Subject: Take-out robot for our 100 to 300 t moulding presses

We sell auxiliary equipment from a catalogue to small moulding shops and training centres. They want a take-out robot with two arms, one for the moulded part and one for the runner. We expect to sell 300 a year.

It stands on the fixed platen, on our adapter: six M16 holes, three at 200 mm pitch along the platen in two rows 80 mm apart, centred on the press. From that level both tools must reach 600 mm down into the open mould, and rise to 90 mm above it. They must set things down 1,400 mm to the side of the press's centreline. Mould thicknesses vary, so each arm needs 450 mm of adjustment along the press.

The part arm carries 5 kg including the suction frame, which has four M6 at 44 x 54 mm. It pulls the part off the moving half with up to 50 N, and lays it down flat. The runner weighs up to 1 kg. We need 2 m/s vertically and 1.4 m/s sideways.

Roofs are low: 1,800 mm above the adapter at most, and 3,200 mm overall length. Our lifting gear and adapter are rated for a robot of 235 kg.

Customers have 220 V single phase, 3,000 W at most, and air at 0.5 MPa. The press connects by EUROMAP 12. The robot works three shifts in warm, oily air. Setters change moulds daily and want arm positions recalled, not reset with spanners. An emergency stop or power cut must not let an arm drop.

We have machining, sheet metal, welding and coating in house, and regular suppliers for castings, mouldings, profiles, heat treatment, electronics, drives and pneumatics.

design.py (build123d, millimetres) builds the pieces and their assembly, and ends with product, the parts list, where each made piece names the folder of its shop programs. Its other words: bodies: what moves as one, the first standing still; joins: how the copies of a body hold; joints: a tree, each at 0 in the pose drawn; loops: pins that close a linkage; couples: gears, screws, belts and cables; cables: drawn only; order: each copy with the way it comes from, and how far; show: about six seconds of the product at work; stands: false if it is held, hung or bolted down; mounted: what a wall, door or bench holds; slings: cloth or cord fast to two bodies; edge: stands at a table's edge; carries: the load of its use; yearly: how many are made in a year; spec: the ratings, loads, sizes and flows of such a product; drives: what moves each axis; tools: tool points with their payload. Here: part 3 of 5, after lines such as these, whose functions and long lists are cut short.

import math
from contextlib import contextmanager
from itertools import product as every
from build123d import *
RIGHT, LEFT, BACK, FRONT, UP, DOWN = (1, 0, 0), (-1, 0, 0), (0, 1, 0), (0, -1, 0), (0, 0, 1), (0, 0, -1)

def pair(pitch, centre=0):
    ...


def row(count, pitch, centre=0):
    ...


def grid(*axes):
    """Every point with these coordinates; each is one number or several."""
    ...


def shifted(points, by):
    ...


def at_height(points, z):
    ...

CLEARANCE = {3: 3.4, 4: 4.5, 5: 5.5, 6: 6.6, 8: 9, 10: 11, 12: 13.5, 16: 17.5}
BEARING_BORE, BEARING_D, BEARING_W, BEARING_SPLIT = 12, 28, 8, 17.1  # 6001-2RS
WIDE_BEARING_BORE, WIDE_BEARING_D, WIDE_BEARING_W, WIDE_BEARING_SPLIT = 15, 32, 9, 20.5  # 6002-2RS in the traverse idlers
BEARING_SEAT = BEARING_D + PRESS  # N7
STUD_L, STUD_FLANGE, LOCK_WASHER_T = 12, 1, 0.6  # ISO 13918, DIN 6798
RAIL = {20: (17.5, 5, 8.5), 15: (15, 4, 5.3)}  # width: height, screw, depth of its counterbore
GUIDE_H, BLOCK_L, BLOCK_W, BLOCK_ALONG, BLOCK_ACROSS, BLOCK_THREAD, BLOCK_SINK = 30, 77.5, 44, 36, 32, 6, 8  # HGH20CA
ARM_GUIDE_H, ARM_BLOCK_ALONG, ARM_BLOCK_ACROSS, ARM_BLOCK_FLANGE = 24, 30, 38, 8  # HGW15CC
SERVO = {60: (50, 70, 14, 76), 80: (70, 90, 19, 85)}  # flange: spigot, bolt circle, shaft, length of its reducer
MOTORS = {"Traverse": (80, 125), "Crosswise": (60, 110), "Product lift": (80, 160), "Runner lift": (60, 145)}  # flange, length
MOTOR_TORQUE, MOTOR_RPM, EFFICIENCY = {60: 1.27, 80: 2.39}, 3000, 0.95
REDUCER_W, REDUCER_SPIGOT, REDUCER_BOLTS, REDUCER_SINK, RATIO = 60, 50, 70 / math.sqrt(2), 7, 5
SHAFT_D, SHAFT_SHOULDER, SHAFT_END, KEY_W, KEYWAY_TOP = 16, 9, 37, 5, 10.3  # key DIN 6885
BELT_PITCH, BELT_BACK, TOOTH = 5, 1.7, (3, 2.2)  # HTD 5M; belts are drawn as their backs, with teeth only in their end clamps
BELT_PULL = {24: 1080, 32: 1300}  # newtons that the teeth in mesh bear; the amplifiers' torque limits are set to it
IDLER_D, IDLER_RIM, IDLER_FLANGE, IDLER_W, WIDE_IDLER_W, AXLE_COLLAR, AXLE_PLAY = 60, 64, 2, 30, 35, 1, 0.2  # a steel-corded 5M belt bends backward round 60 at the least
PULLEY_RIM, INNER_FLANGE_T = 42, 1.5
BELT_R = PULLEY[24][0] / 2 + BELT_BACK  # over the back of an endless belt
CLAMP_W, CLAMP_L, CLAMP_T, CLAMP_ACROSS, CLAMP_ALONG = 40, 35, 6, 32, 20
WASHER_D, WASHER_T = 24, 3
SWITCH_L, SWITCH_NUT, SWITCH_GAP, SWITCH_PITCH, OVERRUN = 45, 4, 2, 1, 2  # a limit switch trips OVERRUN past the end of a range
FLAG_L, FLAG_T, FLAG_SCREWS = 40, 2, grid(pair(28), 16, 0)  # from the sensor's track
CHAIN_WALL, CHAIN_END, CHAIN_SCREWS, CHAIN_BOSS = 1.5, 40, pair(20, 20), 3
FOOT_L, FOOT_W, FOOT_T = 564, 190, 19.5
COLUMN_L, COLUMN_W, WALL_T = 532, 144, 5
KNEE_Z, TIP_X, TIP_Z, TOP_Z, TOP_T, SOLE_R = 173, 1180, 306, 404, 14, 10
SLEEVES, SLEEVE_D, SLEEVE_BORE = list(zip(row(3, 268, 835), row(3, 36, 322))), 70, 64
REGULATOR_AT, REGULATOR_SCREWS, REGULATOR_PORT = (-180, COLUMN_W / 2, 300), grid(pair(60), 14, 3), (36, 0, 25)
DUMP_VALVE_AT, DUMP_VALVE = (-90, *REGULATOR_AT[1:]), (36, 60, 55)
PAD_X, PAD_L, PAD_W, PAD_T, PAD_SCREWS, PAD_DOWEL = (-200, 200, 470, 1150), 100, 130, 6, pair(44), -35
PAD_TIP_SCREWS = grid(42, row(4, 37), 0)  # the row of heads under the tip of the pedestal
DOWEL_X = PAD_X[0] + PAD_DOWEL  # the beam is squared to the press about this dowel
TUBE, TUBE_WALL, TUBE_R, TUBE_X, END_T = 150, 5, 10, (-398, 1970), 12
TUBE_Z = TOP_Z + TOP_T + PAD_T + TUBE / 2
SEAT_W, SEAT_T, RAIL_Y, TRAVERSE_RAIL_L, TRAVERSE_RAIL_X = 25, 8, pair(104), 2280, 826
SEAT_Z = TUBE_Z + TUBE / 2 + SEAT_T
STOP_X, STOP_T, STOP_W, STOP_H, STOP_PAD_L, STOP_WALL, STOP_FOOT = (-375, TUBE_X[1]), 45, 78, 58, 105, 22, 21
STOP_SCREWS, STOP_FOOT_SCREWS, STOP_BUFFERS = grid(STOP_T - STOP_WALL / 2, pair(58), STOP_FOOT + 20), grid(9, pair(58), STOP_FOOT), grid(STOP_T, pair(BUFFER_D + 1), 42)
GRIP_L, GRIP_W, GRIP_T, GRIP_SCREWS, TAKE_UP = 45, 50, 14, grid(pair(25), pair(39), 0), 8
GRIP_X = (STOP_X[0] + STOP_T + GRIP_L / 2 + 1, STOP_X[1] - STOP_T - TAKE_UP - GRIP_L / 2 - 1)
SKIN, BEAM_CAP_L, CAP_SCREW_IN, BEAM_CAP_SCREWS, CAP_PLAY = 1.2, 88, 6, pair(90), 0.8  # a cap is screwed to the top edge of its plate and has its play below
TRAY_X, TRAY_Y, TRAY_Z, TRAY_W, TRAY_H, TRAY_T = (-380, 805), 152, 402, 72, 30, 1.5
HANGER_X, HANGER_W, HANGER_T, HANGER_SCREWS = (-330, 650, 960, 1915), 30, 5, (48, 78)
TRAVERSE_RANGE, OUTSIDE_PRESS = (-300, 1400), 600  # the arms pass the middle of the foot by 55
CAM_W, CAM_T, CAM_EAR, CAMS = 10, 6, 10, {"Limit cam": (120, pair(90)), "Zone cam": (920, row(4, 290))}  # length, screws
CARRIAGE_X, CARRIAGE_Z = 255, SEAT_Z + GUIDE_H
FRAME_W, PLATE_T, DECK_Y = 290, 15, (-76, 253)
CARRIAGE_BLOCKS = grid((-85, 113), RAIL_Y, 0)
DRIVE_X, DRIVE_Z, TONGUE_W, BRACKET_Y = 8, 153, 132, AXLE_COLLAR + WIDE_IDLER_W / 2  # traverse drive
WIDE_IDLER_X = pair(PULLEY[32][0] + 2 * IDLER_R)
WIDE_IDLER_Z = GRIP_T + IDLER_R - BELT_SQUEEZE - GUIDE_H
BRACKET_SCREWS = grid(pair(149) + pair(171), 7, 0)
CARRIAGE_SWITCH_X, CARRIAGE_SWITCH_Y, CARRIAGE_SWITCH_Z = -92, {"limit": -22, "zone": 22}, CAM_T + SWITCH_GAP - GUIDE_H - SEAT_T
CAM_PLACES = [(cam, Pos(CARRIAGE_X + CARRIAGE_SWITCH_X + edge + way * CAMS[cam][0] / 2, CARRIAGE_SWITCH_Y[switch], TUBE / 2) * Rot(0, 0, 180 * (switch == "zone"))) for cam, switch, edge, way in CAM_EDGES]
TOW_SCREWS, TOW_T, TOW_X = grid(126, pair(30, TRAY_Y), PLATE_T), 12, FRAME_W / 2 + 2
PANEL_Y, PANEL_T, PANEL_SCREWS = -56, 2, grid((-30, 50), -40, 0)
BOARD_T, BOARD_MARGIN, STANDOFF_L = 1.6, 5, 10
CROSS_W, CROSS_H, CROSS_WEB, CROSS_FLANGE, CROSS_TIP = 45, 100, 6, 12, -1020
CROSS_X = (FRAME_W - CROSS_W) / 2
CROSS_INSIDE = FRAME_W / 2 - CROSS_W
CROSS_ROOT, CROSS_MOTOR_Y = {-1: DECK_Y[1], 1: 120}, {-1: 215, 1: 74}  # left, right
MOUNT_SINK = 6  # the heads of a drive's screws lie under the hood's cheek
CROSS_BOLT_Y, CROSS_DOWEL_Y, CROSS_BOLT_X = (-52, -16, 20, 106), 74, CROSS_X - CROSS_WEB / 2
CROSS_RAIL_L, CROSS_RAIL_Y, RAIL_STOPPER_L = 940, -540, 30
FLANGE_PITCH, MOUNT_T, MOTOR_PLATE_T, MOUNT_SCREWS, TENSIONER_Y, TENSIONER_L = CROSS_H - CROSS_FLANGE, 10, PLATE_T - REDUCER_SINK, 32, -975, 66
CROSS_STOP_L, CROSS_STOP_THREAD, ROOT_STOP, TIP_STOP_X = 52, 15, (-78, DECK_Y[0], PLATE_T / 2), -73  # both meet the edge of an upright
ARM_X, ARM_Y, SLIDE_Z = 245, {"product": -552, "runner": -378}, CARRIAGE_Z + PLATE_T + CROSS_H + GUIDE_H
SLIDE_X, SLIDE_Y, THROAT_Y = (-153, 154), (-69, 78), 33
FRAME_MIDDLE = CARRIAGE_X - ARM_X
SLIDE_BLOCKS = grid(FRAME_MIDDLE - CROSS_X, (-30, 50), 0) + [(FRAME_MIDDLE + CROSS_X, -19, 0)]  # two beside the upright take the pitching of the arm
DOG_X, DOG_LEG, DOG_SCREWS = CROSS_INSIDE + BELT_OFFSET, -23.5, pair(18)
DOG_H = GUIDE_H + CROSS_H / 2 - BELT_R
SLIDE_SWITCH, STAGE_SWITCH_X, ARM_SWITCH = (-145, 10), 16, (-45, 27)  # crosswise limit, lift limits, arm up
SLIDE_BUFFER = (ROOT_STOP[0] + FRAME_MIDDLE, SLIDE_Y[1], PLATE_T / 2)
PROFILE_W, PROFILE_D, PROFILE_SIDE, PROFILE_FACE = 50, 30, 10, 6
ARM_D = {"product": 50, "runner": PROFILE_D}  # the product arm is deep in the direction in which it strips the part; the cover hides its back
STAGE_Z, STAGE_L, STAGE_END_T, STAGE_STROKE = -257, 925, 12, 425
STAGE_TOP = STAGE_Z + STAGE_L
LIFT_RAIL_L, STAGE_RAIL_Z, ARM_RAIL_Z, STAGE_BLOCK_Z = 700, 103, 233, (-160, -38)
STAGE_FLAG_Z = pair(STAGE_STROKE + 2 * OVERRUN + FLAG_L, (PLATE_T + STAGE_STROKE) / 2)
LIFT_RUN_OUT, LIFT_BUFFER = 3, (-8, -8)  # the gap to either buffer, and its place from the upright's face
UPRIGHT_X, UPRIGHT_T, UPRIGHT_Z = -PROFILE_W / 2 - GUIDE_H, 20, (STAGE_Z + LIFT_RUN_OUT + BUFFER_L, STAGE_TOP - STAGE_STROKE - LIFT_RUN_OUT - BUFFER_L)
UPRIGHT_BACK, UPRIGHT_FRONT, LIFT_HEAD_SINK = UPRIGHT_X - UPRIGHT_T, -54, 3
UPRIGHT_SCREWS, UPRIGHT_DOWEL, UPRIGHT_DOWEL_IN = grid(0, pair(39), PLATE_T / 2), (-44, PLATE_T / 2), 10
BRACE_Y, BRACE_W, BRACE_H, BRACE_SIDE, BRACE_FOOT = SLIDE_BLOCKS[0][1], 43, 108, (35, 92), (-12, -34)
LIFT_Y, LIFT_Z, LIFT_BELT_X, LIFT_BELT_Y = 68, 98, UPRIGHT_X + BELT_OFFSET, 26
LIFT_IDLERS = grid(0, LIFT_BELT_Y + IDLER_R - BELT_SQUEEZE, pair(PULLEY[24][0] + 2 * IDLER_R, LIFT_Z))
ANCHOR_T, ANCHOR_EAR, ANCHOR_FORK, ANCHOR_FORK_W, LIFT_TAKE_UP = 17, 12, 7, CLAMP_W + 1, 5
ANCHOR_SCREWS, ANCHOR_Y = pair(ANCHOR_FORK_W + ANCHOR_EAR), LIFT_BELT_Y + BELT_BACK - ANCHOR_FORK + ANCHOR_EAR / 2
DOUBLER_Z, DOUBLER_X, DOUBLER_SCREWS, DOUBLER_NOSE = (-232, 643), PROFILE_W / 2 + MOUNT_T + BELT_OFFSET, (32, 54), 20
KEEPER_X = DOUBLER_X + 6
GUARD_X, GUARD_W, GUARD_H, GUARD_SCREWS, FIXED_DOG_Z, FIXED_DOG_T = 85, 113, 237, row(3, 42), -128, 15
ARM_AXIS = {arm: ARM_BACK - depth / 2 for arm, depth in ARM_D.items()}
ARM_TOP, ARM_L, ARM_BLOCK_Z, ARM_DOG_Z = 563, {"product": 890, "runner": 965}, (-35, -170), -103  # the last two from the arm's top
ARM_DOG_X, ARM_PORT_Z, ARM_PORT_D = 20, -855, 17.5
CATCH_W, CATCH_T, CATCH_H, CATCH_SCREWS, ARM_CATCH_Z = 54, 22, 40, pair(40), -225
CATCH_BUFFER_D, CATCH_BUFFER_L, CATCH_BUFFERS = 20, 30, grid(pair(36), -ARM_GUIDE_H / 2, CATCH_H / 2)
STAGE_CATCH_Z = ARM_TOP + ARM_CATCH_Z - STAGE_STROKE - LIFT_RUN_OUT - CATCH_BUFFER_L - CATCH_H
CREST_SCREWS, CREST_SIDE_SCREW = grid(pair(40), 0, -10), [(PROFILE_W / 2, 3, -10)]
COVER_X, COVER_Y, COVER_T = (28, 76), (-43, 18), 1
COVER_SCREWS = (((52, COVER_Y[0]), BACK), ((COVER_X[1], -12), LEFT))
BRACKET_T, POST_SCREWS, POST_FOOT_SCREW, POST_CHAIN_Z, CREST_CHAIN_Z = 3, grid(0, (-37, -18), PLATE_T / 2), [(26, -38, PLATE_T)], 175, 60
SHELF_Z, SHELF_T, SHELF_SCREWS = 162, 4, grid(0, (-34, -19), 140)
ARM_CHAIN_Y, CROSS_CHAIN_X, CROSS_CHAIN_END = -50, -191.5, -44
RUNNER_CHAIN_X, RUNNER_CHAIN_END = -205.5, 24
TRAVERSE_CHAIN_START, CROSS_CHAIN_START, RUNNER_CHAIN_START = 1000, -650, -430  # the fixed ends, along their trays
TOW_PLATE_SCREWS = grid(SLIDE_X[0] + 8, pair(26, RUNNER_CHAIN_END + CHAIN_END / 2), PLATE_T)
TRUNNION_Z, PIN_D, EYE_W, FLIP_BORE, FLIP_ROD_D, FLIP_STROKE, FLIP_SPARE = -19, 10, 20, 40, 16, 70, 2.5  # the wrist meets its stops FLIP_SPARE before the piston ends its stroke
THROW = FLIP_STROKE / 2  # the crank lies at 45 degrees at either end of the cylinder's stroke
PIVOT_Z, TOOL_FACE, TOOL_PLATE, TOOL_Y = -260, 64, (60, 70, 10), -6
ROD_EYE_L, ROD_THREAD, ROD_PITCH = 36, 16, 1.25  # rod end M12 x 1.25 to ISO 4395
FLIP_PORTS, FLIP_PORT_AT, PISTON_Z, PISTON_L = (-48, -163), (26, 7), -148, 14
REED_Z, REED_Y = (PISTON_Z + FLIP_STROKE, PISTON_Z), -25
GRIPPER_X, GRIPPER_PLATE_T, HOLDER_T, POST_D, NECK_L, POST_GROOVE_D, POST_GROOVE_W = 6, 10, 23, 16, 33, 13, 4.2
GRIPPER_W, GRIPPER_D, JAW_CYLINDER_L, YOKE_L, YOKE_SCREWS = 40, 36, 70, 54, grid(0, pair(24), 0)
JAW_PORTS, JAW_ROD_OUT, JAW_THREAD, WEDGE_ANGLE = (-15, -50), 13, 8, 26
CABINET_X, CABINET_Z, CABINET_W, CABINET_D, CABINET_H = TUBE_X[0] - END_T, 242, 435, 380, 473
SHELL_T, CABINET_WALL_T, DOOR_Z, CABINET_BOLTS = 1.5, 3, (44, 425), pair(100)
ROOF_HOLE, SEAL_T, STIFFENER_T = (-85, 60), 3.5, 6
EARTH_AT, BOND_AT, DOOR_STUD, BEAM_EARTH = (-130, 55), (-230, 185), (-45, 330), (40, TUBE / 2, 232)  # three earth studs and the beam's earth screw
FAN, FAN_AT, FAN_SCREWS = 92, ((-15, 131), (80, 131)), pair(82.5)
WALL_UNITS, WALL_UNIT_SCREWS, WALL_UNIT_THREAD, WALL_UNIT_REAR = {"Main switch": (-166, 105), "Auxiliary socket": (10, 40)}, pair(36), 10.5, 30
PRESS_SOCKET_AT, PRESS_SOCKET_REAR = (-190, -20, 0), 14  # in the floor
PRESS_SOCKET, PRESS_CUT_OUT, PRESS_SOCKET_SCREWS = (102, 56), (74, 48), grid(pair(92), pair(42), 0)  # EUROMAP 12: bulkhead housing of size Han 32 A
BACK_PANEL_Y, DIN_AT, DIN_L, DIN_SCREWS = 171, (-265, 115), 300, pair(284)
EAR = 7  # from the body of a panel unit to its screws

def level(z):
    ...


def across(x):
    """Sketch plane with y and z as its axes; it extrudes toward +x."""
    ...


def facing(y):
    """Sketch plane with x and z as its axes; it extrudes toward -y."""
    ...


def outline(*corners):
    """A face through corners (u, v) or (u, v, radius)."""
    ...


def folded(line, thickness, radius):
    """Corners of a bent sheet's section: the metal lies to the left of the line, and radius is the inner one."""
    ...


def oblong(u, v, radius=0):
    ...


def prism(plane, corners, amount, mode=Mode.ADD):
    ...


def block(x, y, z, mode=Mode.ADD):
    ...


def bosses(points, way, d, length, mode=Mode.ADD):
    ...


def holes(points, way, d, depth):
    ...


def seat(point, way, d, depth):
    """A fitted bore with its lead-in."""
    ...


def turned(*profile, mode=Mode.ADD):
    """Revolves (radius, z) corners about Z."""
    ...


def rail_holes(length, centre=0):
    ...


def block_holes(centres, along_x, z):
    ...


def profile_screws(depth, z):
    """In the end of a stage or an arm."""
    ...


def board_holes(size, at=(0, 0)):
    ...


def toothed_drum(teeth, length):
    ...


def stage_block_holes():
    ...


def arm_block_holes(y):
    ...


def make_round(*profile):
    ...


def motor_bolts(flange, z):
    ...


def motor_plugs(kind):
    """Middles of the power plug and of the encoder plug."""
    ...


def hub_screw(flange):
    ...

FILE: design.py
def make_return_pulley():
    with BuildPart() as pulley:
        toothed_drum(24, IDLER_W)
        for z, way in ((0, UP), (IDLER_W, DOWN)):
            bosses([(0, 0, z)], way, PULLEY_RIM, IDLER_FLANGE)
            seat((0, 0, z), way, BEARING_SEAT, BEARING_W)
        holes([(0, 0, 0)], UP, BEARING_D - 4, IDLER_W)
    return pulley.part


# ---------------------------------------------------------------- bought: drag chains
class Chain:
    """From the standing end along the plane's x, round a bend toward its y, and back to the moving end."""

    def __init__(self, plane, width, height, radius, standing, moving_end, pitch, towed_side=-1):
        self.plane, self.width, self.height, self.radius, self.standing, self.pitch = plane, width, height, radius, standing, pitch
        self.sides = (-1, towed_side)  # the face that is screwed down at each end: -1 outside the loop, 1 inside
        self.knuckle = Vector(moving_end) + Vector(CHAIN_END, 0)
        reach = self.knuckle - Vector(standing, radius)
        self.sweep = math.atan2(reach.Y, reach.X) + math.asin(radius / reach.length)
        self.bend_end = standing + radius * self.sweep
        self.length = self.bend_end + math.sqrt(reach.length ** 2 - radius ** 2) + CHAIN_END

    def pose(self, s, inward=0, ahead=0):
        """Point and heading at s along the chain, in its plane."""
        turn = min(max(s - self.standing, 0) / self.radius, self.sweep)
        heading = Vector(math.cos(turn), math.sin(turn))
        point = Vector(min(s, self.standing) + self.radius * math.sin(turn), self.radius * (1 - math.cos(turn))) + heading * max(s - self.bend_end, 0)
        if s > self.length - CHAIN_END - 1e-6:
            heading, point = Vector(LEFT), self.knuckle + Vector(LEFT) * (s - self.length + CHAIN_END)
        return point + Vector(UP).cross(heading) * inward + heading * ahead, heading

    def end_link(self, end):
        """Place of an end link: its pin is the origin, x points off the chain, and the face that is screwed down looks along -y."""
        point, heading = self.pose(self.length - CHAIN_END if end else CHAIN_END)
        outward = 1 if end else -1
        return Location(self.plane) * Location(Plane(point, x_dir=heading * outward, z_dir=(0, 0, -outward * self.sides[end])))

    def fixings(self, end):
        return [tuple((self.end_link(end) * Pos(x, -self.height / 2, 0)).position) for x in CHAIN_SCREWS]


TRAVERSE_CHAIN = Chain(Plane((TRAVERSE_CHAIN_START, TRAY_Y, TRAY_Z + TRAY_T + 18), x_dir=RIGHT, z_dir=FRONT), 60, 36, 75, 280, (CARRIAGE_X + TOW_X - TRAVERSE_CHAIN_START, CARRIAGE_Z + PLATE_T + TOW_T - TRAY_Z - TRAY_T), 46, 1)
CROSS_CHAIN = Chain(Plane((ARM_X + CROSS_CHAIN_X, CROSS_CHAIN_START, CARRIAGE_Z + PLATE_T + 16), x_dir=FRONT, z_dir=LEFT), 55, 32, 125, 176, (CROSS_CHAIN_START - ARM_Y["product"] - CROSS_CHAIN_END, CROSS_H + GUIDE_H + SHELF_Z - 32), 42)
RUNNER_CHAIN = Chain(Plane((ARM_X + RUNNER_CHAIN_X, RUNNER_CHAIN_START, CARRIAGE_Z + PLATE_T + 14), x_dir=BACK, z_dir=RIGHT), 40, 28, 55, 220, (ARM_Y["runner"] + RUNNER_CHAIN_END - RUNNER_CHAIN_START, CROSS_H + GUIDE_H + PLATE_T - 28), 30)
ARM_CHAIN = Chain(Plane((SLIDE_X[0] + 14, ARM_CHAIN_Y, POST_CHAIN_Z), x_dir=UP, z_dir=BACK), 35, 28, 75, 574, (ARM_TOP + CREST_CHAIN_Z - POST_CHAIN_Z, 150), 36)


def make_chain(chain):
    """Side links and crossbars as one strand."""
    half, between = chain.height / 2, chain.length - 2 * CHAIN_END
    count = round(between / chain.pitch)
    pins = [CHAIN_END + k * between / count for k in range(count + 1)]

    def at(s, inward, ahead=0):
        return tuple(chain.pose(s, inward, ahead)[0])[:2]

    def edge(side):
        notches = [p for s in pins for p in (at(s, side * half, -2), at(s, side * (half - 5)), at(s, side * half, 2))]
        return [at(pins[0], side * 4, -7), *notches[1:-1], at(pins[-1], side * 4, 7)]

    def bar(start, end, side):
        corners = ((0, -0.45), (0, 0.45), (CHAIN_WALL, 0.45), (CHAIN_WALL, -0.45))
        return outline(*(tuple(Vector(at(start, side * (half - t))) * (1 - k) / 2 + Vector(at(end, side * (half - t))) * (1 + k) / 2)[:2] for t, k in corners))

    with BuildPart() as links:
        with BuildSketch(level(-chain.width / 2), level(chain.width / 2 - CHAIN_WALL)):
            add(outline(*edge(-1), *edge(1)[::-1]))
            with Locations(*(at(s, 0) for s in pins)):
                RegularPolygon(3, 6, mode=Mode.SUBTRACT)
        extrude(amount=CHAIN_WALL)
        with BuildSketch():
            add([bar(a, b, side) for a, b in zip(pins, pins[1:]) for side in (-1, 1)])
        extrude(amount=chain.width / 2 - CHAIN_WALL / 2, both=True)
    return links.part


def make_end_link(chain):
    half, wide = chain.height / 2, chain.width - 2 * CHAIN_WALL - 0.1
    with BuildPart() as link:
        prism(level(-wide / 2), [(-6, -4), (3, -half), (CHAIN_END, -half), (CHAIN_END, half), (3, half), (-6, 4)], wide)
        bosses([(0, 0, -chain.width / 2)], UP, 5.1, chain.width)
        block((-6, CHAIN_END), (CHAIN_WALL - half, half), pair(wide - 2 * CHAIN_WALL), Mode.SUBTRACT)
        bosses(grid(CHAIN_SCREWS, -half, 0), BACK, 14, CHAIN_BOSS)
        holes(grid(CHAIN_SCREWS, -half, 0), BACK, CLEARANCE[5], CHAIN_BOSS)
    return link.part


# ---------------------------------------------------------------- bought: air cylinders
def make_flip_cylinder():
    r, (low, high), tongue = FLIP_BORE / 2, pair(FLIP_STROKE + 2 * FLIP_SPARE + PISTON_L, PISTON_Z + FLIP_STROKE / 2), 11
    with BuildPart() as barrel:
        turned((0, -34), (r + 2, -34), (r + 2, -60), (r + 1, -60), (r + 1, low), (r + 2, low), (r + 2, -172), (14, -172), (14, -184), (FLIP_ROD_D / 2 + 0.05, -184), (FLIP_ROD_D / 2 + 0.05, low), (r, low), (r, high), (0, high))
        prism(across(-EYE_W / 2), [(-tongue, -35), (tongue, -35), (tongue, TRUNNION_Z + tongue, tongue), (-tongue, TRUNNION_Z + tongue, tongue)], EYE_W)
        holes([(-EYE_W / 2, 0, TRUNNION_Z)], RIGHT, PIN_D + 0.05, EYE_W)
        bosses(grid(*FLIP_PORT_AT, FLIP_PORTS), LEFT, 10, 9)  # speed controllers
        holes(grid(0, -r - 2, FLIP_PORTS), BACK, 4, 2)  # sunk needles of the air cushions
        for z in REED_Z:
            turned(*oblong((r + 0.5, r + 1.6), pair(8, z)))  # a reed switch on its band at each end
            block(pair(8), (REED_Y - 3, -r - 0.5), pair(18, z))
    return barrel.part


def make_flip_rod():
    shoulder, (low, high), piston, rod = PIVOT_Z - THROW + ROD_EYE_L, pair(PISTON_L, PISTON_Z), FLIP_BORE / 2 - 0.05, FLIP_ROD_D / 2
    return make_round((0, high), (piston, high), (piston, low), (rod, low), (rod, shoulder), (6, shoulder), (6, shoulder - ROD_THREAD), (0, shoulder - ROD_THREAD))


def make_jaw_cylinder():
    with BuildPart() as barrel:
        prism(level(0), oblong(pair(GRIPPER_W), pair(GRIPPER_D), 4), -JAW_CYLINDER_L)
        bosses(grid(GRIPPER_W / 2, 0, JAW_PORTS), RIGHT, 11, 10)
        holes([(0, 0, -20)], DOWN, 25, 24.1)
        holes([(0, 0, -20)], DOWN, 10.1, JAW_CYLINDER_L)
        holes([(0, 0, 0)], DOWN, 6, 14)
        holes(at_height(YOKE_SCREWS, -JAW_CYLINDER_L), UP, 5, 14)
    return barrel.part


def make_jaw_rod():
    shoulder = -JAW_CYLINDER_L - JAW_ROD_OUT
    return make_round((0, -30), (12.45, -30), (12.45, -44), (5, -44), (5, shoulder), (3, shoulder), (3, shoulder - JAW_THREAD), (0, shoulder - JAW_THREAD))

# ---------------------------------------------------------------- bought: switchgear and fittings; each lies on z = 0
def make_panel_unit(width, height, depth, stations=1):
    """A cased unit with a mounting ear at each end, and a plug, coil or terminal strip for each station."""
    with BuildPart() as unit:
        prism(level(0), oblong(pair(width), pair(height), 2), depth - 8)
        block(pair(min(width, 24)), pair(height + 2 * EAR + 10), (0, 4))
        for x in row(stations, width / stations):
            block(pair(width / stations - 5, x), pair(height - 14), (depth - 8, depth))
        holes(grid(0, pair(height + 2 * EAR), 0), UP, CLEARANCE[4], 4)
    return unit.part


def make_din_rail():
    with BuildPart() as rail:  # EN 60715, 35 x 7.5
        half = [(13.5, 0), (13.5, 6.5), (17.5, 6.5), (17.5, 7.5), (12.5, 7.5), (12.5, 1)]
        prism(across(-DIN_L / 2), half + [(-y, z) for y, z in half[::-1]], DIN_L)
        holes(grid(DIN_SCREWS, 0, 0), UP, CLEARANCE[4], 1)
    return rail.part


def make_din_unit(width, depth):
    with BuildPart() as unit:
        half = [(17.5, 7.5), (17.5, 6.5), (16.8, 6.5), (17.5, 4), (45, 4), (45, depth - 20), (23, depth - 20), (23, depth)]
        prism(across(-width / 2), half + [(-y, z) for y, z in half[::-1]], width)
    return unit.part


def make_wall_unit(size, screws, thread, knob=None):
    """A block that is screwed on from behind."""
    with BuildPart() as unit:
        prism(level(0), oblong(pair(size[0]), pair(size[1]), 4), size[2])
        chamfer(unit.edges().group_by(Axis.Z)[-1], 2)
        if knob:
            prism(level(size[2]), oblong(pair(knob[0]), pair(knob[1]), 2), knob[2])
            bosses([(0, 0, 0)], DOWN, 20, WALL_UNIT_REAR)  # contacts, behind the wall
        holes(screws, UP, thread, WALL_UNIT_THREAD)
    return unit.part


def make_press_socket():
    """Hangs under the floor, with its two inserts of 16 pins."""
    length, width = PRESS_CUT_OUT
    with BuildPart() as socket:
        prism(level(0), oblong(*map(pair, PRESS_SOCKET), 4), -4)
        prism(level(0), oblong(pair(length + 8), pair(PRESS_SOCKET[1]), 5), -26)
        prism(level(0), oblong(pair(length - 1), pair(width - 1), 2), PRESS_SOCKET_REAR)
        prism(level(-26), oblong(pair(length), pair(width), 2), 14, Mode.SUBTRACT)
        bosses(grid(row(8, 7), pair(7, -12) + pair(7, 12), -12), DOWN, 2.5, 10)
        holes(PRESS_SOCKET_SCREWS, DOWN, CLEARANCE[4], 4)
    return socket.part


def make_filter_regulator():
    with BuildPart() as unit:
        block(pair(74), (0, 22), (0, 3))
        prism(level(3), oblong(pair(44), pair(40), 4), 44)
        bosses([(0, -20, 25)], FRONT, 36, 75)  # bowl
        bosses([(0, 20, 25)], BACK, 30, 40)  # knob
        bosses([(0, 0, 47)], UP, 38, 16)  # gauge
        bosses([REGULATOR_PORT], LEFT, 15, 2 * REGULATOR_PORT[0])  # push-in fittings: outlet, and inlet for the shop's air
        holes([(-REGULATOR_PORT[0], *REGULATOR_PORT[1:])], RIGHT, 8, 14)
        holes(REGULATOR_SCREWS, DOWN, CLEARANCE[5], 3)
    return unit.part


def make_fan():
    with BuildPart() as fan:
        with BuildSketch():
            RectangleRounded(FAN, FAN, 5)
            Circle(FAN / 2 - 3, mode=Mode.SUBTRACT)
            Circle(17)
            with PolarLocations(29, 7):
                Rectangle(30, 12)
        extrude(amount=25)
        holes(grid(FAN_SCREWS, FAN_SCREWS, 0), UP, 4, 25)
    return fan.part


def make_fan_guard():
    with BuildPart() as guard:
        with BuildSketch():
            RectangleRounded(FAN + 2, FAN + 2, 5)
            with Locations(*grid(pair(38), row(8, 9))):
                Rectangle(34, 5, mode=Mode.SUBTRACT)
        extrude(amount=6)
        holes(grid(FAN_SCREWS, FAN_SCREWS, 0), UP, CLEARANCE[4], 6)
    return guard.part


def make_earth_stud():
    return make_round((0, 0), (3.25, 0), (3.25, STUD_FLANGE), (2.5, STUD_FLANGE), (2.5, STUD_L), (0, STUD_L))


def make_door_seal():
    """One strip, which keeps the lock's cam pressed; the cabinet is ventilated, not tight."""
    with BuildPart() as seal:
        block((5, 17), (SHELL_T, SHELL_T + SEAL_T), (DOOR_Z[0] + 10, DOOR_Z[1] - 10))
    return seal.part


def make_hinge_lug():
    with BuildPart() as half:
        bosses([(0, 0, 0)], DOWN, 7.6, 25)
        block((-CABINET_WALL_T, 0), (0, 4), (-25, 0))
        holes([(0, 0, 0)], DOWN, 4, 25)
    return half.part


def make_hinge_bolt():
    return make_round((0, -22), (2, -22), (2, 25.2), (3.5, 25.2), (3.5, 27), (0, 27))


def make_hinge_knuckle():
    with BuildPart() as half:
        bosses([(0, 0, 0)], UP, 7.6, 25)
        block((-19, -1), (1.5, 3.9), (0, 25))
        block((-19, -4), (1.5, 4), (0, 25))
        holes([(0, 0, 0)], UP, 4.1, 25)
    return half.part


def make_lock_case():
    with BuildPart() as case:
        prism(level(0), oblong(pair(26), pair(118), 5), 7)
        bosses([(0, 0, 0)], DOWN, 20, 10)
        bosses([(0, -38, 7)], UP, 18, 2)  # key cylinder
        holes([(0, 0, 7)], DOWN, 8.1, 17)
    return case.part


def make_lock_handle():
    with BuildPart() as handle:
        prism(level(7.1), oblong(pair(16), (-14, 52), 4), 5)
        bosses([(0, 0, 8)], DOWN, 8, 19)
        bosses([(0, 0, -10.1)], DOWN, 12, 1.9)
        block(pair(6), pair(6), (-13.8, -12))
        holes([(0, 0, -13.8)], UP, 4, 10)
    return handle.part


def make_lock_cam():
    with BuildPart() as cam:
        prism(facing(9), folded([(-37, -5 - SEAL_T), (-21, -5 - SEAL_T), (-21, -14), (9, -14)], 2, 1), 18)
        block(pair(6.05), pair(6.05), (-14, -12), Mode.SUBTRACT)
    return cam.part


# ---------------------------------------------------------------- the assembly plan: where each copy sits, what it moves with, how it goes in
PLACES, BODIES, JOINS, JOINTS, COUPLES, DRIVES, LOOPS, SLINGS, CABLES, PLUGS = {}, {"frame": []}, [], [], [], [], [], [], [], {}
BENCHES = [[]]  # the steps of the robot itself, and of each group that is being built aside


def frame(at, z=UP, x=None):
    return Location(Plane(at, x_dir=x, z_dir=z))


def spot(place, point):
    return tuple((place * Pos(point)).position)


def heading(place, way):
    return [round(v, 6) for v in Vector(spot(place, way)) - place.position]


def copy_of(piece, place, body):
    PLACES.setdefault(piece, []).append(place)
    BODIES.setdefault(body, []).append(f"{piece}-{len(PLACES[piece])}")
    return BODIES[body][-1]


def step(names, way=None, travel=150):
    BENCHES[-1].append({"put": names, **({"from": list(way), "travel": travel} if way and BENCHES[-1] else {})})


def put(piece, place, body, way=None, travel=150, **joined):
    """One copy, which comes from that side; weld=[...] and the like name what it is joined to."""
    name = copy_of(piece, place, body)
    step([name], way, travel)
    JOINS.extend([name, other, how] for how, others in joined.items() for other in others)
    return name


def thread_in(names):
    BENCHES[-1].append({"put": names, "in_place": "threaded"})


def screws(kind, size, length, place, points, way, body):
    """Screws whose heads bear at these points of a piece, driven along way. All that travel are set with medium threadlocker."""
    out = tuple(-Vector(way))
    step([copy_of(f"{kind} screw M{size}x{length}", place * frame(p, out), body) for p in points], heading(place, out), length + 10)


@contextmanager
def aside(name, way, travel=300):
    BENCHES.append([])
    yield
    steps = BENCHES.pop()
    BENCHES[-1].append({"group": name, "steps": steps})
    step(["@" + name], way, travel)


def joint(name, kind, on, moves, at, axis, span=None, **more):
    JOINTS.append({"name": name, "type": kind, "on": on, "moves": moves, "at": list(at), "axis": list(axis), **({"range": list(span)} if span else {}), **more})


def fit_rail(piece, width, length, place, body):
    high, size, sink = RAIL[width]
    rail = put(piece, place, body, heading(place, UP))
    screws("Cap", size, 16 if width == 15 or body == "frame" else 20, place, grid(rail_holes(length), 0, high - sink), DOWN, body)
    return rail


def fit_flag(place, body):
    put("Switch flag", place, body, heading(place, UP))
    screws("Button", 3, 8, place, at_height(FLAG_SCREWS, FLAG_T), DOWN, body)


def fit_catch_bar(place, body):
    put("Catch bar", place, body, heading(place, FRONT))
    screws("Cap", 5, 30, place, grid(CATCH_SCREWS, 5 - CATCH_T, 0), BACK, body)


def fit_clinch_nuts(size, place, points, way, sheet, body):
    for at in points:
        put(f"Clinch nut M{size}", place * frame(at, way), body, heading(place, way), 20, press=[sheet])  # clinched: the sheet flows into its undercut


def fit_earth_stud(place, sheet, body):
    put("Earth stud", place, body, heading(place, UP), 30, weld=[sheet])
    put("Toothed washer", place * Pos(0, 0, STUD_FLANGE), body, heading(place, UP), 30)
    put("Nut M5", place * Pos(0, 0, STUD_FLANGE + LOCK_WASHER_T), body, heading(place, UP), 30)  # the ring terminals under it are left out


def fit_bearing(place, way, seat, outer_body, inner_body, bearing="Bearing"):
    rings = [copy_of(bearing + " outer ring", place, outer_body), copy_of(bearing + " inner ring", place, inner_body)]
    step(rings, heading(place, way), 40)
    JOINS.append([rings[0], seat, "press"])
    return rings[1]


def fit_idler(name, piece, place, body, screw):
    """An idler on two bearings, on a sleeve that one screw clamps to the plate at z = 0."""
    wide, out = piece == "Wide idler", heading(place, UP)
    axle, width, head = ("Wide idler axle", WIDE_IDLER_W, "Flanged") if wide else ("Idler axle", IDLER_W, "Button")
    bearing, bearing_w = ("Wide bearing", WIDE_BEARING_W) if wide else ("Bearing", BEARING_W)
    with aside(name, out, 60):
        idler = put(piece, place * Pos(0, 0, AXLE_COLLAR), name)
        fit_bearing(place * Pos(0, 0, AXLE_COLLAR), DOWN, idler, name, body, bearing)
        fit_bearing(place * Pos(0, 0, AXLE_COLLAR + width - bearing_w), UP, idler, name, body, bearing)
        put(axle, place, body, heading(place, DOWN), 60)
    screws(head, 8, screw, place, [(0, 0, AXLE_COLLAR + width + AXLE_PLAY)], DOWN, body)
    joint(name, "hinge", body, name, spot(place, (0, 0, AXLE_COLLAR + width / 2)), out)
    return name, idler


def fit_servo(axis, kind, place, body, teeth, head_sink=0):
    """Reducer, pulley and motor; the reducer's flange is z = 0."""
    flange, wheel, rotor = MOTORS[kind][0], axis + " pulley", axis + " rotor"
    motor_place, out, back = place * Pos(0, 0, -SERVO[flange][3]), heading(place, UP), heading(place, DOWN)
    gears = [copy_of(f"Reducer {flange}", place, body), copy_of(f"Reducer {flange} sun", place, rotor), copy_of(f"Reducer {flange} shaft", place, wheel)]
    step(gears, back)
    screws("Button", 5, 12 if head_sink else 16, place, motor_bolts(REDUCER_W, MOTOR_PLATE_T - head_sink), DOWN, body)
    flanged = kind == "Crosswise"  # the other pulleys lie between flanged idlers
    hub = place * Pos(0, 0, INNER_FLANGE_T * flanged)
    if flanged:
        put("Inner flange", place * Pos(0, 0, SHAFT_SHOULDER), wheel, out)
    pulley = put("Drive pulley" if teeth == 24 else "Traverse pulley", hub * Pos(0, 0, SHAFT_SHOULDER), wheel, out)
    put("Outer flange" if flanged else "Shaft washer", hub * Pos(0, 0, SHAFT_END), wheel, out)
    screws("Button", 5, 16 if flanged else 12, hub, [(0, 0, SHAFT_END + WASHER_T)], DOWN, wheel)
    motor = [copy_of(kind + " motor", motor_place, body), copy_of(kind + " rotor", motor_place, rotor)]
    step(motor, back)
    screws("Cap", 5, 16, motor_place, motor_bolts(flange, -8), UP, body)
    screws("Cap", 4, 12, place, [hub_screw(flange)], FRONT, rotor)
    JOINS.append([gears[1], motor[1], "clamp"])
    joint(wheel, "hinge", body, wheel, spot(place, (0, 0, 0)), out)
    joint(rotor, "hinge", body, rotor, spot(motor_place, (0, 0, 0)), out)
    COUPLES.append({"follows": rotor, "drive": wheel, "ratio": RATIO, "between": gears[1:], "unit": True})
    lead = teeth * BELT_PITCH / RATIO  # mm of belt for a turn of the motor
    force = MOTOR_TORQUE[flange] * EFFICIENCY * 2000 * math.pi / lead
    DRIVES.append({"joint": axis, "by": motor, "rated": round(force), "peak": min(round(3 * force), BELT_PULL[teeth]), "speed": MOTOR_RPM / 60 * lead, "brake": "lift" in kind})
    PLUGS[axis] = (body, motor_place, motor_plugs(kind))
    return wheel, pulley


def belted(follower, driver, belt, **more):
    """Follower and driver: a joint, and its wheel or clamp on the belt."""
    COUPLES.append({"follows": follower[0], "drive": driver[0], "between": [follower[1], driver[1]], "belt": belt, **more})


def degrees_a_mm(teeth):
    return 360 / (teeth * BELT_PITCH)


def fit_open_belt(piece, run_place, run_body, pulley_place, body, axis, idlers):
    """A belt that is clamped at both ends and led over the pulley by two plain idlers, which roll on its back."""
    run, omega = copy_of(piece + " run", run_place, run_body), copy_of(piece + " omega", pulley_place, body)
    thread_in([run, omega])
    COUPLES.extend({"follows": name, "drive": axis, "between": [wheel, run], "friction": True} for name, wheel in idlers)  # each rolls on the run, not in the omega
    return omega


def fit_belt_loop(piece, place, body):
    name = copy_of(piece, place, body)
    thread_in([name])
    return name


def fit_clamp(place, body, way=BACK):
    """The toothed plate's face is z = 0, and the belt lies along x."""
    plate = put("Clamp plate", place, body, heading(place, way), 60)
    screws("Cap", 4, 16, place, grid(pair(CLAMP_ALONG), pair(CLAMP_ACROSS), -CLAMP_T), UP, body)
    return plate


def fit_chain(piece, chain, place, bodies, grips):
    """grips: the thickness that each end link is screwed to."""
    strand = copy_of(piece, place * Location(chain.plane), bodies[0])
    thread_in([strand] + [copy_of(piece + " end link", place * chain.end_link(end), body) for end, body in enumerate(bodies)])
    for end, (body, grip) in enumerate(zip(bodies, grips)):
        link = place * chain.end_link(end)
        screws("Button", 5, next(length for length in (10, 12, 20) if length >= grip + 8), link, grid(CHAIN_SCREWS, -chain.height / 2 - grip, 0), BACK, body)
        step([copy_of("Nut M5", link * frame(at, BACK), body) for at in grid(CHAIN_SCREWS, CHAIN_BOSS - chain.height / 2, 0)], heading(link, BACK), 30)
    SLINGS.append([strand, *bodies])


def fit_cap(piece, place, width, height, pitch, body):
    with aside(piece.lower(), heading(place, RIGHT), 100):
        wrap = put(piece, place, body)
        for side in (-1, 1):
            put(piece + " cheek", place * Pos(0, side * (width - SKIN) / 2, 0), body, heading(place, (0, side, 0)), weld=[wrap])  # TIG, ground flush
    screws("Button", 4, 8, place, grid(CAP_SCREW_IN, pitch, height / 2), DOWN, body)


def fit_panel_unit(piece, place, height, body):
    put(piece, place, body, heading(place, UP), 400)
    screws("Button", 4, 10, place, grid(0, pair(height + 2 * EAR), 4), DOWN, body)


def fit_standoffs(size, place, panel, body):
    for x, y in board_holes(size):
        put("Standoff", place * Pos(x, y, -PANEL_T), body, heading(place, DOWN), 30, press=[panel])  # clinched from behind


def fit_board(piece, size, place, body):
    top = STANDOFF_L - PANEL_T
    put(piece, place * Pos(0, 0, top), body, heading(place, UP), 400)
    screws("Button", 3, 6, place, [(x, y, top + BOARD_T) for x, y in board_holes(size)], DOWN, body)


def fit_bulkhead(piece, place, wall, body):
    put(piece, place, body, heading(place, UP), 50)
    put("Lock nut", place * Pos(0, 0, -wall - 5), body, heading(place, DOWN), 40)


HERE = Location()
CARRIAGE = Pos(CARRIAGE_X, 0, CARRIAGE_Z)
CABINET = Pos(CABINET_X, 0, CABINET_Z)
UNIT = {arm: Pos(ARM_X, y, SLIDE_Z) for arm, y in ARM_Y.items()}
ARM_END = {arm: UNIT[arm] * Pos(0, ARM_AXIS[arm], ARM_TOP - length) for arm, length in ARM_L.items()}
BEAM_SIDE = {"product": -1, "runner": 1}  # the crosswise beam that hides each slide's belt
JAW_CYLINDER = ARM_END["runner"] * Pos(GRIPPER_X, 0, -GRIPPER_PLATE_T - HOLDER_T - NECK_L)


def build_pedestal():
    """MIG fillet welds."""
    foot = put("Foot", HERE, "frame")
    back = put("Pedestal back", Pos(0, (COLUMN_W - WALL_T) / 2, 0), "frame", BACK, weld=[foot])
    webs = [put("Column wall", Pos((WALL_T - COLUMN_L) / 2, 0, FOOT_T), "frame", FRONT, weld=[foot, back]), put("Gusset sole", HERE, "frame", FRONT, weld=[foot, back])]
    sleeves = [put("Gusset sleeve", Pos(x, 0, z), "frame", FRONT, weld=[back]) for x, z in SLEEVES]
    front = put("Pedestal front", Pos(0, (WALL_T - COLUMN_W) / 2, 0), "frame", FRONT, weld=[foot, *webs, *sleeves])
    top = put("Pedestal top", Pos(0, 0, TOP_Z), "frame", UP, weld=[front, back, *webs])
    put("Dowel 10x16", Pos(DOWEL_X, 0, TOP_Z + 3.5), "frame", UP, press=[top])


STOP_PLACES = [Pos(STOP_X[0], 0, SEAT_Z), Pos(STOP_X[1], 0, SEAT_Z) * Rot(0, 0, 180)]


def build_traverse_beam():
    with aside("traverse beam", UP):
        tube = put("Traverse tube", Pos(0, 0, TUBE_Z), "frame")
        for x in PAD_X:
            put("Beam pad", Pos(x, 0, TOP_Z + TOP_T), "frame", DOWN, weld=[tube])
        for place in STOP_PLACES:
            put("Stop pad", place, "frame", UP, weld=[tube])
        for y in RAIL_Y:
            put("Rail seat", Pos(TRAVERSE_RAIL_X, y, SEAT_Z) * Rot(0, 0, 180 * (y < 0)), "frame", UP, weld=[tube])  # stitch welds along both edges
        put("Beam end", Pos(CABINET_X, 0, TUBE_Z), "frame", LEFT, weld=[tube])
        put("Beam end", Pos(TUBE_X[1], 0, TUBE_Z), "frame", RIGHT, weld=[tube])
    put("Toothed washer", CABINET * frame(BEAM_EARTH, BACK), "frame", BACK, 30)
    screws("Button", 5, 8, CABINET * Pos(0, LOCK_WASHER_T, 0), [BEAM_EARTH], FRONT, "frame")  # takes the earth lead's ring terminal
    screws("Cap", 12, 25, HERE, grid(PAD_X, PAD_SCREWS, TUBE_Z - TUBE / 2 + TUBE_WALL), DOWN, "frame")
    screws("Cap", 6, 20, Pos(PAD_X[-1], 0, TOP_Z), PAD_TIP_SCREWS, UP, "frame")
    for y in RAIL_Y:
        fit_rail("Traverse rail", 20, TRAVERSE_RAIL_L, Pos(TRAVERSE_RAIL_X, y, SEAT_Z), "frame")
    for cam, place in CAM_PLACES:
        put(cam, Pos(0, 0, TUBE_Z) * place, "frame", UP)
        screws("Button", 4, 12, Pos(0, 0, TUBE_Z) * place, grid(CAMS[cam][1], CAM_EAR, CAM_T), DOWN, "frame")
    for k, start in enumerate(TRAY_X):
        with aside(f"traverse tray {k + 1}", BACK):
            tray = put("Traverse tray", Pos(start, TRAY_Y, TRAY_Z), "frame")
            for x in HANGER_X[2 * k:2 * k + 2]:
                put("Tray hanger", Pos(x, TUBE / 2, TRAY_Z), "frame", DOWN, weld=[tray])
    screws("Cap", 5, 12, Pos(0, TUBE / 2, TRAY_Z), grid(HANGER_X, HANGER_T, HANGER_SCREWS), FRONT, "frame")
    place = frame(REGULATOR_AT, BACK, LEFT)
    put("Filter regulator", place, "frame", BACK)
    screws("Button", 5, 10, place, REGULATOR_SCREWS, DOWN, "frame")
    fit_panel_unit("Dump valve", frame(DUMP_VALVE_AT, BACK, LEFT), DUMP_VALVE[1], "frame")


def build_carriage():
    bracket = CARRIAGE * Pos(DRIVE_X, BRACKET_Y, 0)
    with aside("carriage", RIGHT, 2000):
        plate = put("Carriage plate", CARRIAGE, "carriage")
        for at in grid(pair(2 * CROSS_BOLT_X), CROSS_DOWEL_Y, 3):
            put("Dowel 6x20", CARRIAGE * Pos(at), "carriage", UP, press=[plate])
        for at in at_height(CARRIAGE_BLOCKS, -GUIDE_H):
            put("Traverse block", CARRIAGE * Pos(at) * Rot(0, 0, 180 * (at[0] < 0)), "carriage", DOWN)
        screws("Cap", 5, 12, CARRIAGE, block_holes(CARRIAGE_BLOCKS, True, PLATE_T - BLOCK_SINK), DOWN, "carriage")
        with aside("traverse drive", UP):
            put("Traverse bracket", bracket, "carriage")
            pulley = fit_servo("traverse", "Traverse", bracket * frame((0, PLATE_T - REDUCER_SINK, DRIVE_Z), FRONT, DOWN), "carriage", 32)
            idlers = [fit_idler(f"traverse idler {k}", "Wide idler", bracket * frame((x, 0, WIDE_IDLER_Z), FRONT), "carriage", 50) for k, x in enumerate(WIDE_IDLER_X, 1)]
        screws("Cap", 5, 20, bracket, at_height(BRACKET_SCREWS, 5), UP, "carriage")
        for y in CARRIAGE_SWITCH_Y.values():
            put("Proximity switch", CARRIAGE * Pos(CARRIAGE_SWITCH_X, y, CARRIAGE_SWITCH_Z), "carriage", UP)
            put("Switch nut", CARRIAGE * Pos(CARRIAGE_SWITCH_X, y, -SWITCH_NUT), "carriage", DOWN)
    joint("traverse", "slide", "frame", "carriage", (CARRIAGE_X, 0, SEAT_Z), RIGHT, TRAVERSE_RANGE)
    grips = [stop * Pos(STOP_T + GRIP_L / 2 + 1 + gap, 0, GRIP_T) for stop, gap in zip(STOP_PLACES, (0, TAKE_UP))]
    for stop, grip in zip(STOP_PLACES, grips):
        put("End stop", stop, "frame", UP)
        screws("Cap", 8, 50, stop, STOP_SCREWS, DOWN, "frame")
        screws("Cap", 8, 30, stop, STOP_FOOT_SCREWS, DOWN, "frame")
        shoe = put("Belt grip", grip, "frame", UP)
        screws("Cap", 8, 65, stop, [(0, 0, GRIP_T / 2)], RIGHT, "frame")
    belt = fit_open_belt("Traverse belt", frame((sum(GRIP_X) / 2, 0, SEAT_Z + GRIP_T), FRONT, RIGHT), "frame", CARRIAGE * frame((DRIVE_X, 0, DRIVE_Z), FRONT, RIGHT), "carriage", "traverse", idlers)
    belted(pulley, ("traverse", shoe), belt, ratio=degrees_a_mm(32))
    for stop, grip in zip(STOP_PLACES, grips):
        put("Grip plate", grip * Pos(0, 0, BELT_BACK), "frame", UP)
        screws("Button", 5, 16, grip, at_height(GRIP_SCREWS, BELT_BACK + CLAMP_T), DOWN, "frame")
        for at in STOP_BUFFERS:
            put("Buffer", stop * frame(at, RIGHT), "frame", heading(stop, RIGHT), 30)
    fit_cap("Beam cap", Pos(TUBE_X[1], 0, TUBE_Z), TUBE, TUBE, BEAM_CAP_SCREWS, "frame")


def channel_face(side, y):
    """On the open side of a crosswise beam at mid height: z points at the arms, x toward the tip."""
    return CARRIAGE * frame((side * CROSS_INSIDE, y, PLATE_T + CROSS_H / 2), (-side, 0, 0), FRONT)


def fit_crosswise_stop(place):
    screws("Set", 8, 25, place, [(0, 0, 12.5)], DOWN, "carriage")
    put("Crosswise stop", place, "carriage", heading(place, UP), 30)
    put("Buffer", place * Pos(0, 0, CROSS_STOP_L), "carriage", heading(place, UP), 30)


def crosswise_centres(arm):
    return CROSS_MOTOR_Y[BEAM_SIDE[arm]] - TENSIONER_Y


def build_crosswise_beam(arm):
    """The bare beam is bolted down first, because the belt runs over its screws. The belt is laid round both wheels and clamped to its dog
    on the bench; then the set goes into the open side of the channel, with the slack belt led past the traverse bracket and the other motor."""
    side, axis = BEAM_SIDE[arm], arm + " crosswise"
    beam, mount, tensioner = CARRIAGE * Pos(side * CROSS_X, 0, PLATE_T), channel_face(side, CROSS_MOTOR_Y[side]), channel_face(side, TENSIONER_Y)
    rail, dog = beam * frame((0, CROSS_RAIL_Y, CROSS_H), UP, BACK), UNIT[arm] * Pos(FRAME_MIDDLE + side * DOG_X, 0, -DOG_H) * Rot(0, 0, 90 - 90 * side)
    with aside(arm + " beam", UP):
        put("Left beam" if side < 0 else "Right beam", beam, "carriage")
        guide = fit_rail("Crosswise rail", 20, CROSS_RAIL_L, rail, "carriage")
        if side > 0:
            put("Rail stopper", rail * Pos(CROSS_RAIL_L / 2, 0, 0), "carriage", BACK, 50, clamp=[guide])
    screws("Cap", 10, 25, CARRIAGE, grid(side * CROSS_BOLT_X, CROSS_BOLT_Y, PLATE_T + CROSS_FLANGE), DOWN, "carriage")
    with aside(axis + " drive", (-side, 0, 0)):
        put("Motor plate", mount, "carriage")
        pulley = fit_servo(axis, "Crosswise", frame(spot(mount, (0, 0, MOTOR_PLATE_T)), (side, 0, 0), DOWN), "carriage", 24)
        with aside(arm + " tensioner", (-side, 0, 0)):
            put("Tensioner", tensioner, "carriage")
            idler = fit_idler(arm + " tip idler", "Return pulley", tensioner * frame((0, 0, 0), DOWN), "carriage", 40)
        belt = fit_belt_loop(arm.title() + " belt", CARRIAGE * frame((side * DOG_X, TENSIONER_Y + crosswise_centres(arm) / 2, PLATE_T + CROSS_H / 2), RIGHT, BACK), "carriage")
        put("Belt dog", dog, arm + " slide", UP)
        clamp = fit_clamp(dog * frame((0, 0, -BELT_BACK), UP, BACK), arm + " slide")
    BENCHES[-1][-1] = {"put": [f"@{axis} drive"], "path": [[-side * CROSS_W, 0, 0], [0, 250, 0], [0, 0, 300]]}  # down behind the traverse motor, forward under it, then into the channel
    screws("Cap", 5, 50, mount, grid(pair(MOUNT_SCREWS), pair(FLANGE_PITCH), MOUNT_SINK - CROSS_W), UP, "carriage")
    screws("Button", 5, 20, tensioner, grid(pair(MOUNT_SCREWS), pair(FLANGE_PITCH), MOUNT_T), DOWN, "carriage")
    belted(pulley, (axis, clamp), belt, ratio=-side * degrees_a_mm(24))
    belted(idler, pulley, belt)


def build_slide(arm):
    unit, body = UNIT[arm], arm + " slide"
    brace, upright, reach = unit * Pos(UPRIGHT_BACK, BRACE_Y, PLATE_T), unit * Pos(UPRIGHT_X, 0, 0), FLAG_T + SWITCH_GAP
    plate = put("Slide plate", unit, body)
    put("Brace", brace, body, UP)
    screws("Cap", 6, 20, brace, grid(BRACE_FOOT, 0, 6 - PLATE_T), UP, body)
    for at in at_height(SLIDE_BLOCKS, -GUIDE_H):
        put("Crosswise block", unit * frame(at, UP, BACK), body, DOWN)
    screws("Cap", 5, 12, unit, block_holes(SLIDE_BLOCKS, False, PLATE_T - BLOCK_SINK), DOWN, body)
    if arm == "runner":
        put("Tow plate", unit, body, UP)
        screws("Button", 5, 16, unit, at_height(TOW_PLATE_SCREWS, PLATE_T + SHELF_T), DOWN, body)
    with aside(arm + " lift drive", UP, 400):
        put("Upright", upright, body)
        for z in STAGE_BLOCK_Z:
            put("Stage block", unit * frame((-PROFILE_W / 2, 0, z), LEFT, UP), body, RIGHT)
        screws("Cap", 5, 12, upright, shifted(stage_block_holes(), (UPRIGHT_T - PLATE_T + BLOCK_SINK, 0, 0)), RIGHT, body)
        pulley = fit_servo(arm + " vertical", arm.title() + " lift", upright * frame((-MOTOR_PLATE_T, LIFT_Y, LIFT_Z), RIGHT, UP), body, 24, LIFT_HEAD_SINK)
        idlers = [fit_idler(f"{arm} lift idler {k}", "Idler", upright * frame(at, RIGHT), body, 45) for k, at in enumerate(LIFT_IDLERS, 1)]
    put("Dowel 6x30", unit * frame((UPRIGHT_BACK - UPRIGHT_DOWEL_IN, *UPRIGHT_DOWEL), RIGHT), body, RIGHT, 40, press=[plate])
    screws("Cap", 6, 25, upright, shifted(UPRIGHT_SCREWS + grid(0, BRACE_Y, [PLATE_T + z for z in BRACE_SIDE]), (-6, 0, 0)), LEFT, body)
    for z, way in zip(UPRIGHT_Z, (DOWN, UP)):
        put("Buffer", upright * frame((*LIFT_BUFFER, z), way), body, way)
    if arm == "product":
        put("Buffer", unit * frame(SLIDE_BUFFER, BACK), body, BACK)  # meets the runner slide's upright
    for tip, way, nut, nut_way in (((*SLIDE_SWITCH, reach - GUIDE_H), UP, (*SLIDE_SWITCH, 0), DOWN),
                                   ((STAGE_SWITCH_X, PROFILE_D / 2 + reach, PLATE_T / 2), BACK, (STAGE_SWITCH_X, THROAT_Y, PLATE_T / 2), FRONT),
                                   ((-PROFILE_W / 2 - reach, *ARM_SWITCH), LEFT, (UPRIGHT_X, *ARM_SWITCH), RIGHT)):
        put("Proximity switch", unit * frame(tip, way), body, way, 60)
        put("Switch nut", unit * frame(nut, nut_way), body, nut_way, 40)
    return pulley, idlers

def build_telescope(arm, pulley, idlers):
    unit, slide, stage, tube, axis = UNIT[arm], arm + " slide", arm + " stage", arm + " arm", arm + " vertical"
    top, dog = unit * Pos(0, ARM_AXIS[arm], ARM_TOP), unit * Pos(DOUBLER_X, -BELT_R, ARM_TOP + ARM_DOG_Z)
    catch, face = unit * Pos(0, -PROFILE_D / 2, STAGE_CATCH_Z), ARM_D[arm] / 2
    with aside(stage, UP, 1000):
        put("Stage", unit * Pos(0, 0, STAGE_Z), stage)
        fit_rail("Stage rail", 20, LIFT_RAIL_L, unit * frame((-PROFILE_W / 2, 0, STAGE_RAIL_Z), LEFT, UP), stage)
        fit_rail("Arm rail", 15, LIFT_RAIL_L, unit * frame((0, -PROFILE_D / 2, ARM_RAIL_Z), FRONT, UP), stage)
        for z in STAGE_FLAG_Z:
            fit_flag(unit * frame((STAGE_SWITCH_X, PROFILE_D / 2, z), BACK, DOWN), stage)
        fit_catch_bar(catch, stage)
        step([copy_of("Catch buffer", catch * Pos(at), stage) for at in CATCH_BUFFERS], UP, 30)
    with aside(tube, UP, 1200):
        profile = put(arm.title() + " arm", top, tube)
        for z in ARM_BLOCK_Z:
            put("Arm block", unit * frame((0, -PROFILE_D / 2, ARM_TOP + z), FRONT, UP), tube, BACK)
        screws("Cap", 4, 16, top, arm_block_holes(face + ARM_BLOCK_FLANGE), FRONT, tube)
        fit_catch_bar(top * Pos(0, face, ARM_CATCH_Z) * Rot(0, 0, 180), tube)
        fit_flag(unit * frame((-PROFILE_W / 2, *ARM_SWITCH), LEFT, DOWN), tube)
        put("Arm dog", dog, tube, BACK)
        screws("Cap", 5, 25, dog, grid(ARM_DOG_X - DOUBLER_X, -5, DOG_SCREWS), FRONT, tube)
        put(arm.title() + " crest", top, tube, FRONT)
        screws("Button", 5, 12, top, shifted(CREST_SCREWS, (0, -face - BRACKET_T, 0)), BACK, tube)
        screws("Button", 5, 12, top, shifted(CREST_SIDE_SCREW, (BRACKET_T, 0, 0)), LEFT, tube)
        put("Port bush", top * frame((PROFILE_W / 2, 0, ARM_PORT_Z), RIGHT), tube, RIGHT, 20, press=[profile])  # its barbs aren't drawn
    doublers = []
    for end, (inward, face, gap) in enumerate(((1, STAGE_Z, 0), (-1, STAGE_TOP, LIFT_TAKE_UP))):
        flip, way, outer = Rot(0, 0, 0) if inward > 0 else Rot(180, 0, 0), (0, 0, inward), face - inward * STAGE_END_T
        plate, anchor = unit * Pos(PROFILE_W / 2, 0, DOUBLER_Z[end]) * flip, (LIFT_BELT_X, ANCHOR_Y, face + inward * gap)
        put("Idler slide", plate, stage, RIGHT, 40)
        screws("Button", 5, 20, plate, grid(MOUNT_T, 0, DOUBLER_SCREWS), LEFT, stage)
        doublers.append(fit_idler(f"{arm} doubling idler {end + 1}", "Return pulley", unit * frame((PROFILE_W / 2 + MOUNT_T, 0, DOUBLER_Z[end]), RIGHT), stage, 40))
        with aside(f"{arm} stage end {end + 1}", (0, 0, -inward)):
            put("Belt anchor", unit * Pos(anchor) * Rot(0, 180 * end, 0), stage)
            clamp = fit_clamp(unit * frame((LIFT_BELT_X, LIFT_BELT_Y, anchor[2] + inward * CLAMP_L / 2), BACK, UP), stage, DOWN)
            put("Stage end", unit * Pos(0, 0, min(face, outer)), stage, (0, 0, -inward))
            screws("Cap", 6, 30, unit, grid([LIFT_BELT_X + x for x in ANCHOR_SCREWS], ANCHOR_Y, outer), way, stage)  # the upper pair tensions the lift belt
        screws("Cap", 5, 25, unit, profile_screws(PROFILE_D, outer), way, stage)
    for x, size, length, proud in (((PROFILE_W + MOUNT_T) / 2, 5, 30, 5), (KEEPER_X, 6, 25, 10)):  # one tensions the doubling belt, one keeps it on its idler
        put(f"Nut M{size}", unit * Pos(x, 0, outer), stage, UP)
        screws("Hex", size, length, unit, [(x, 0, outer + proud)], DOWN, stage)
    middle = (STAGE_Z + STAGE_TOP - LIFT_TAKE_UP) / 2
    belt = fit_open_belt("Lift belt", unit * frame((LIFT_BELT_X, LIFT_BELT_Y, middle), LEFT, UP), stage, unit * frame((LIFT_BELT_X, LIFT_Y, LIFT_Z), LEFT, UP), slide, axis, idlers)
    belted(pulley, (axis, clamp), belt, ratio=-degrees_a_mm(24))
    belt = fit_belt_loop("Doubling belt", unit * frame((DOUBLER_X, 0, sum(DOUBLER_Z) / 2), LEFT, UP), stage)
    with aside(arm + " anchor plate", BACK):
        put("Anchor plate", unit * Pos(GUARD_X, 0, 0), slide)
        put("Fixed dog", unit * Pos(DOUBLER_X, BELT_R, FIXED_DOG_Z), slide, LEFT)
        screws("Cap", 5, 12, unit * Pos(GUARD_X + MOUNT_T - 5, BELT_R + FIXED_DOG_T / 2, FIXED_DOG_Z), grid(0, 0, DOG_SCREWS), LEFT, slide)
    screws("Cap", 5, 20, unit, grid(GUARD_X + MOUNT_T / 2, GUARD_SCREWS, PLATE_T - 5), DOWN, slide)
    held = fit_clamp(unit * frame((DOUBLER_X, BELT_R - BELT_BACK, FIXED_DOG_Z), BACK, UP), slide)
    BENCHES[-1][-2] = {"put": [held], "path": [[0, -8, 0], [0, 0, 400], [100, 0, 0]]}  # down between the runs
    towed = fit_clamp(unit * frame((DOUBLER_X, BELT_BACK - BELT_R, ARM_TOP + ARM_DOG_Z), FRONT, DOWN), tube)
    belted(doublers[1], doublers[0], belt)  # the belt turns both as the stage moves; they are coupled only to each other
    belted((arm + " telescope", towed), (axis, held), belt, ratio=1)  # one run is held to the slide, so the other moves on the stage as far as the stage does
    put("Louvred cover", unit * Pos(0, 0, STAGE_Z - STAGE_END_T), stage, FRONT)
    for at, way in COVER_SCREWS:
        screws("Button", 4, 8, unit, shifted(grid(*at, (STAGE_Z - STAGE_END_T / 2, STAGE_TOP + STAGE_END_T / 2)), Vector(way) * -COVER_T), way, stage)
    joint(axis, "slide", slide, stage, spot(unit, (-PROFILE_W / 2, 0, STAGE_BLOCK_Z[1])), DOWN, (0, STAGE_STROKE))
    joint(arm + " telescope", "slide", stage, tube, spot(top, (0, face + PROFILE_D / 2, ARM_DOG_Z)), DOWN, (0, STAGE_STROKE))  # with the stage: 850 at the tool
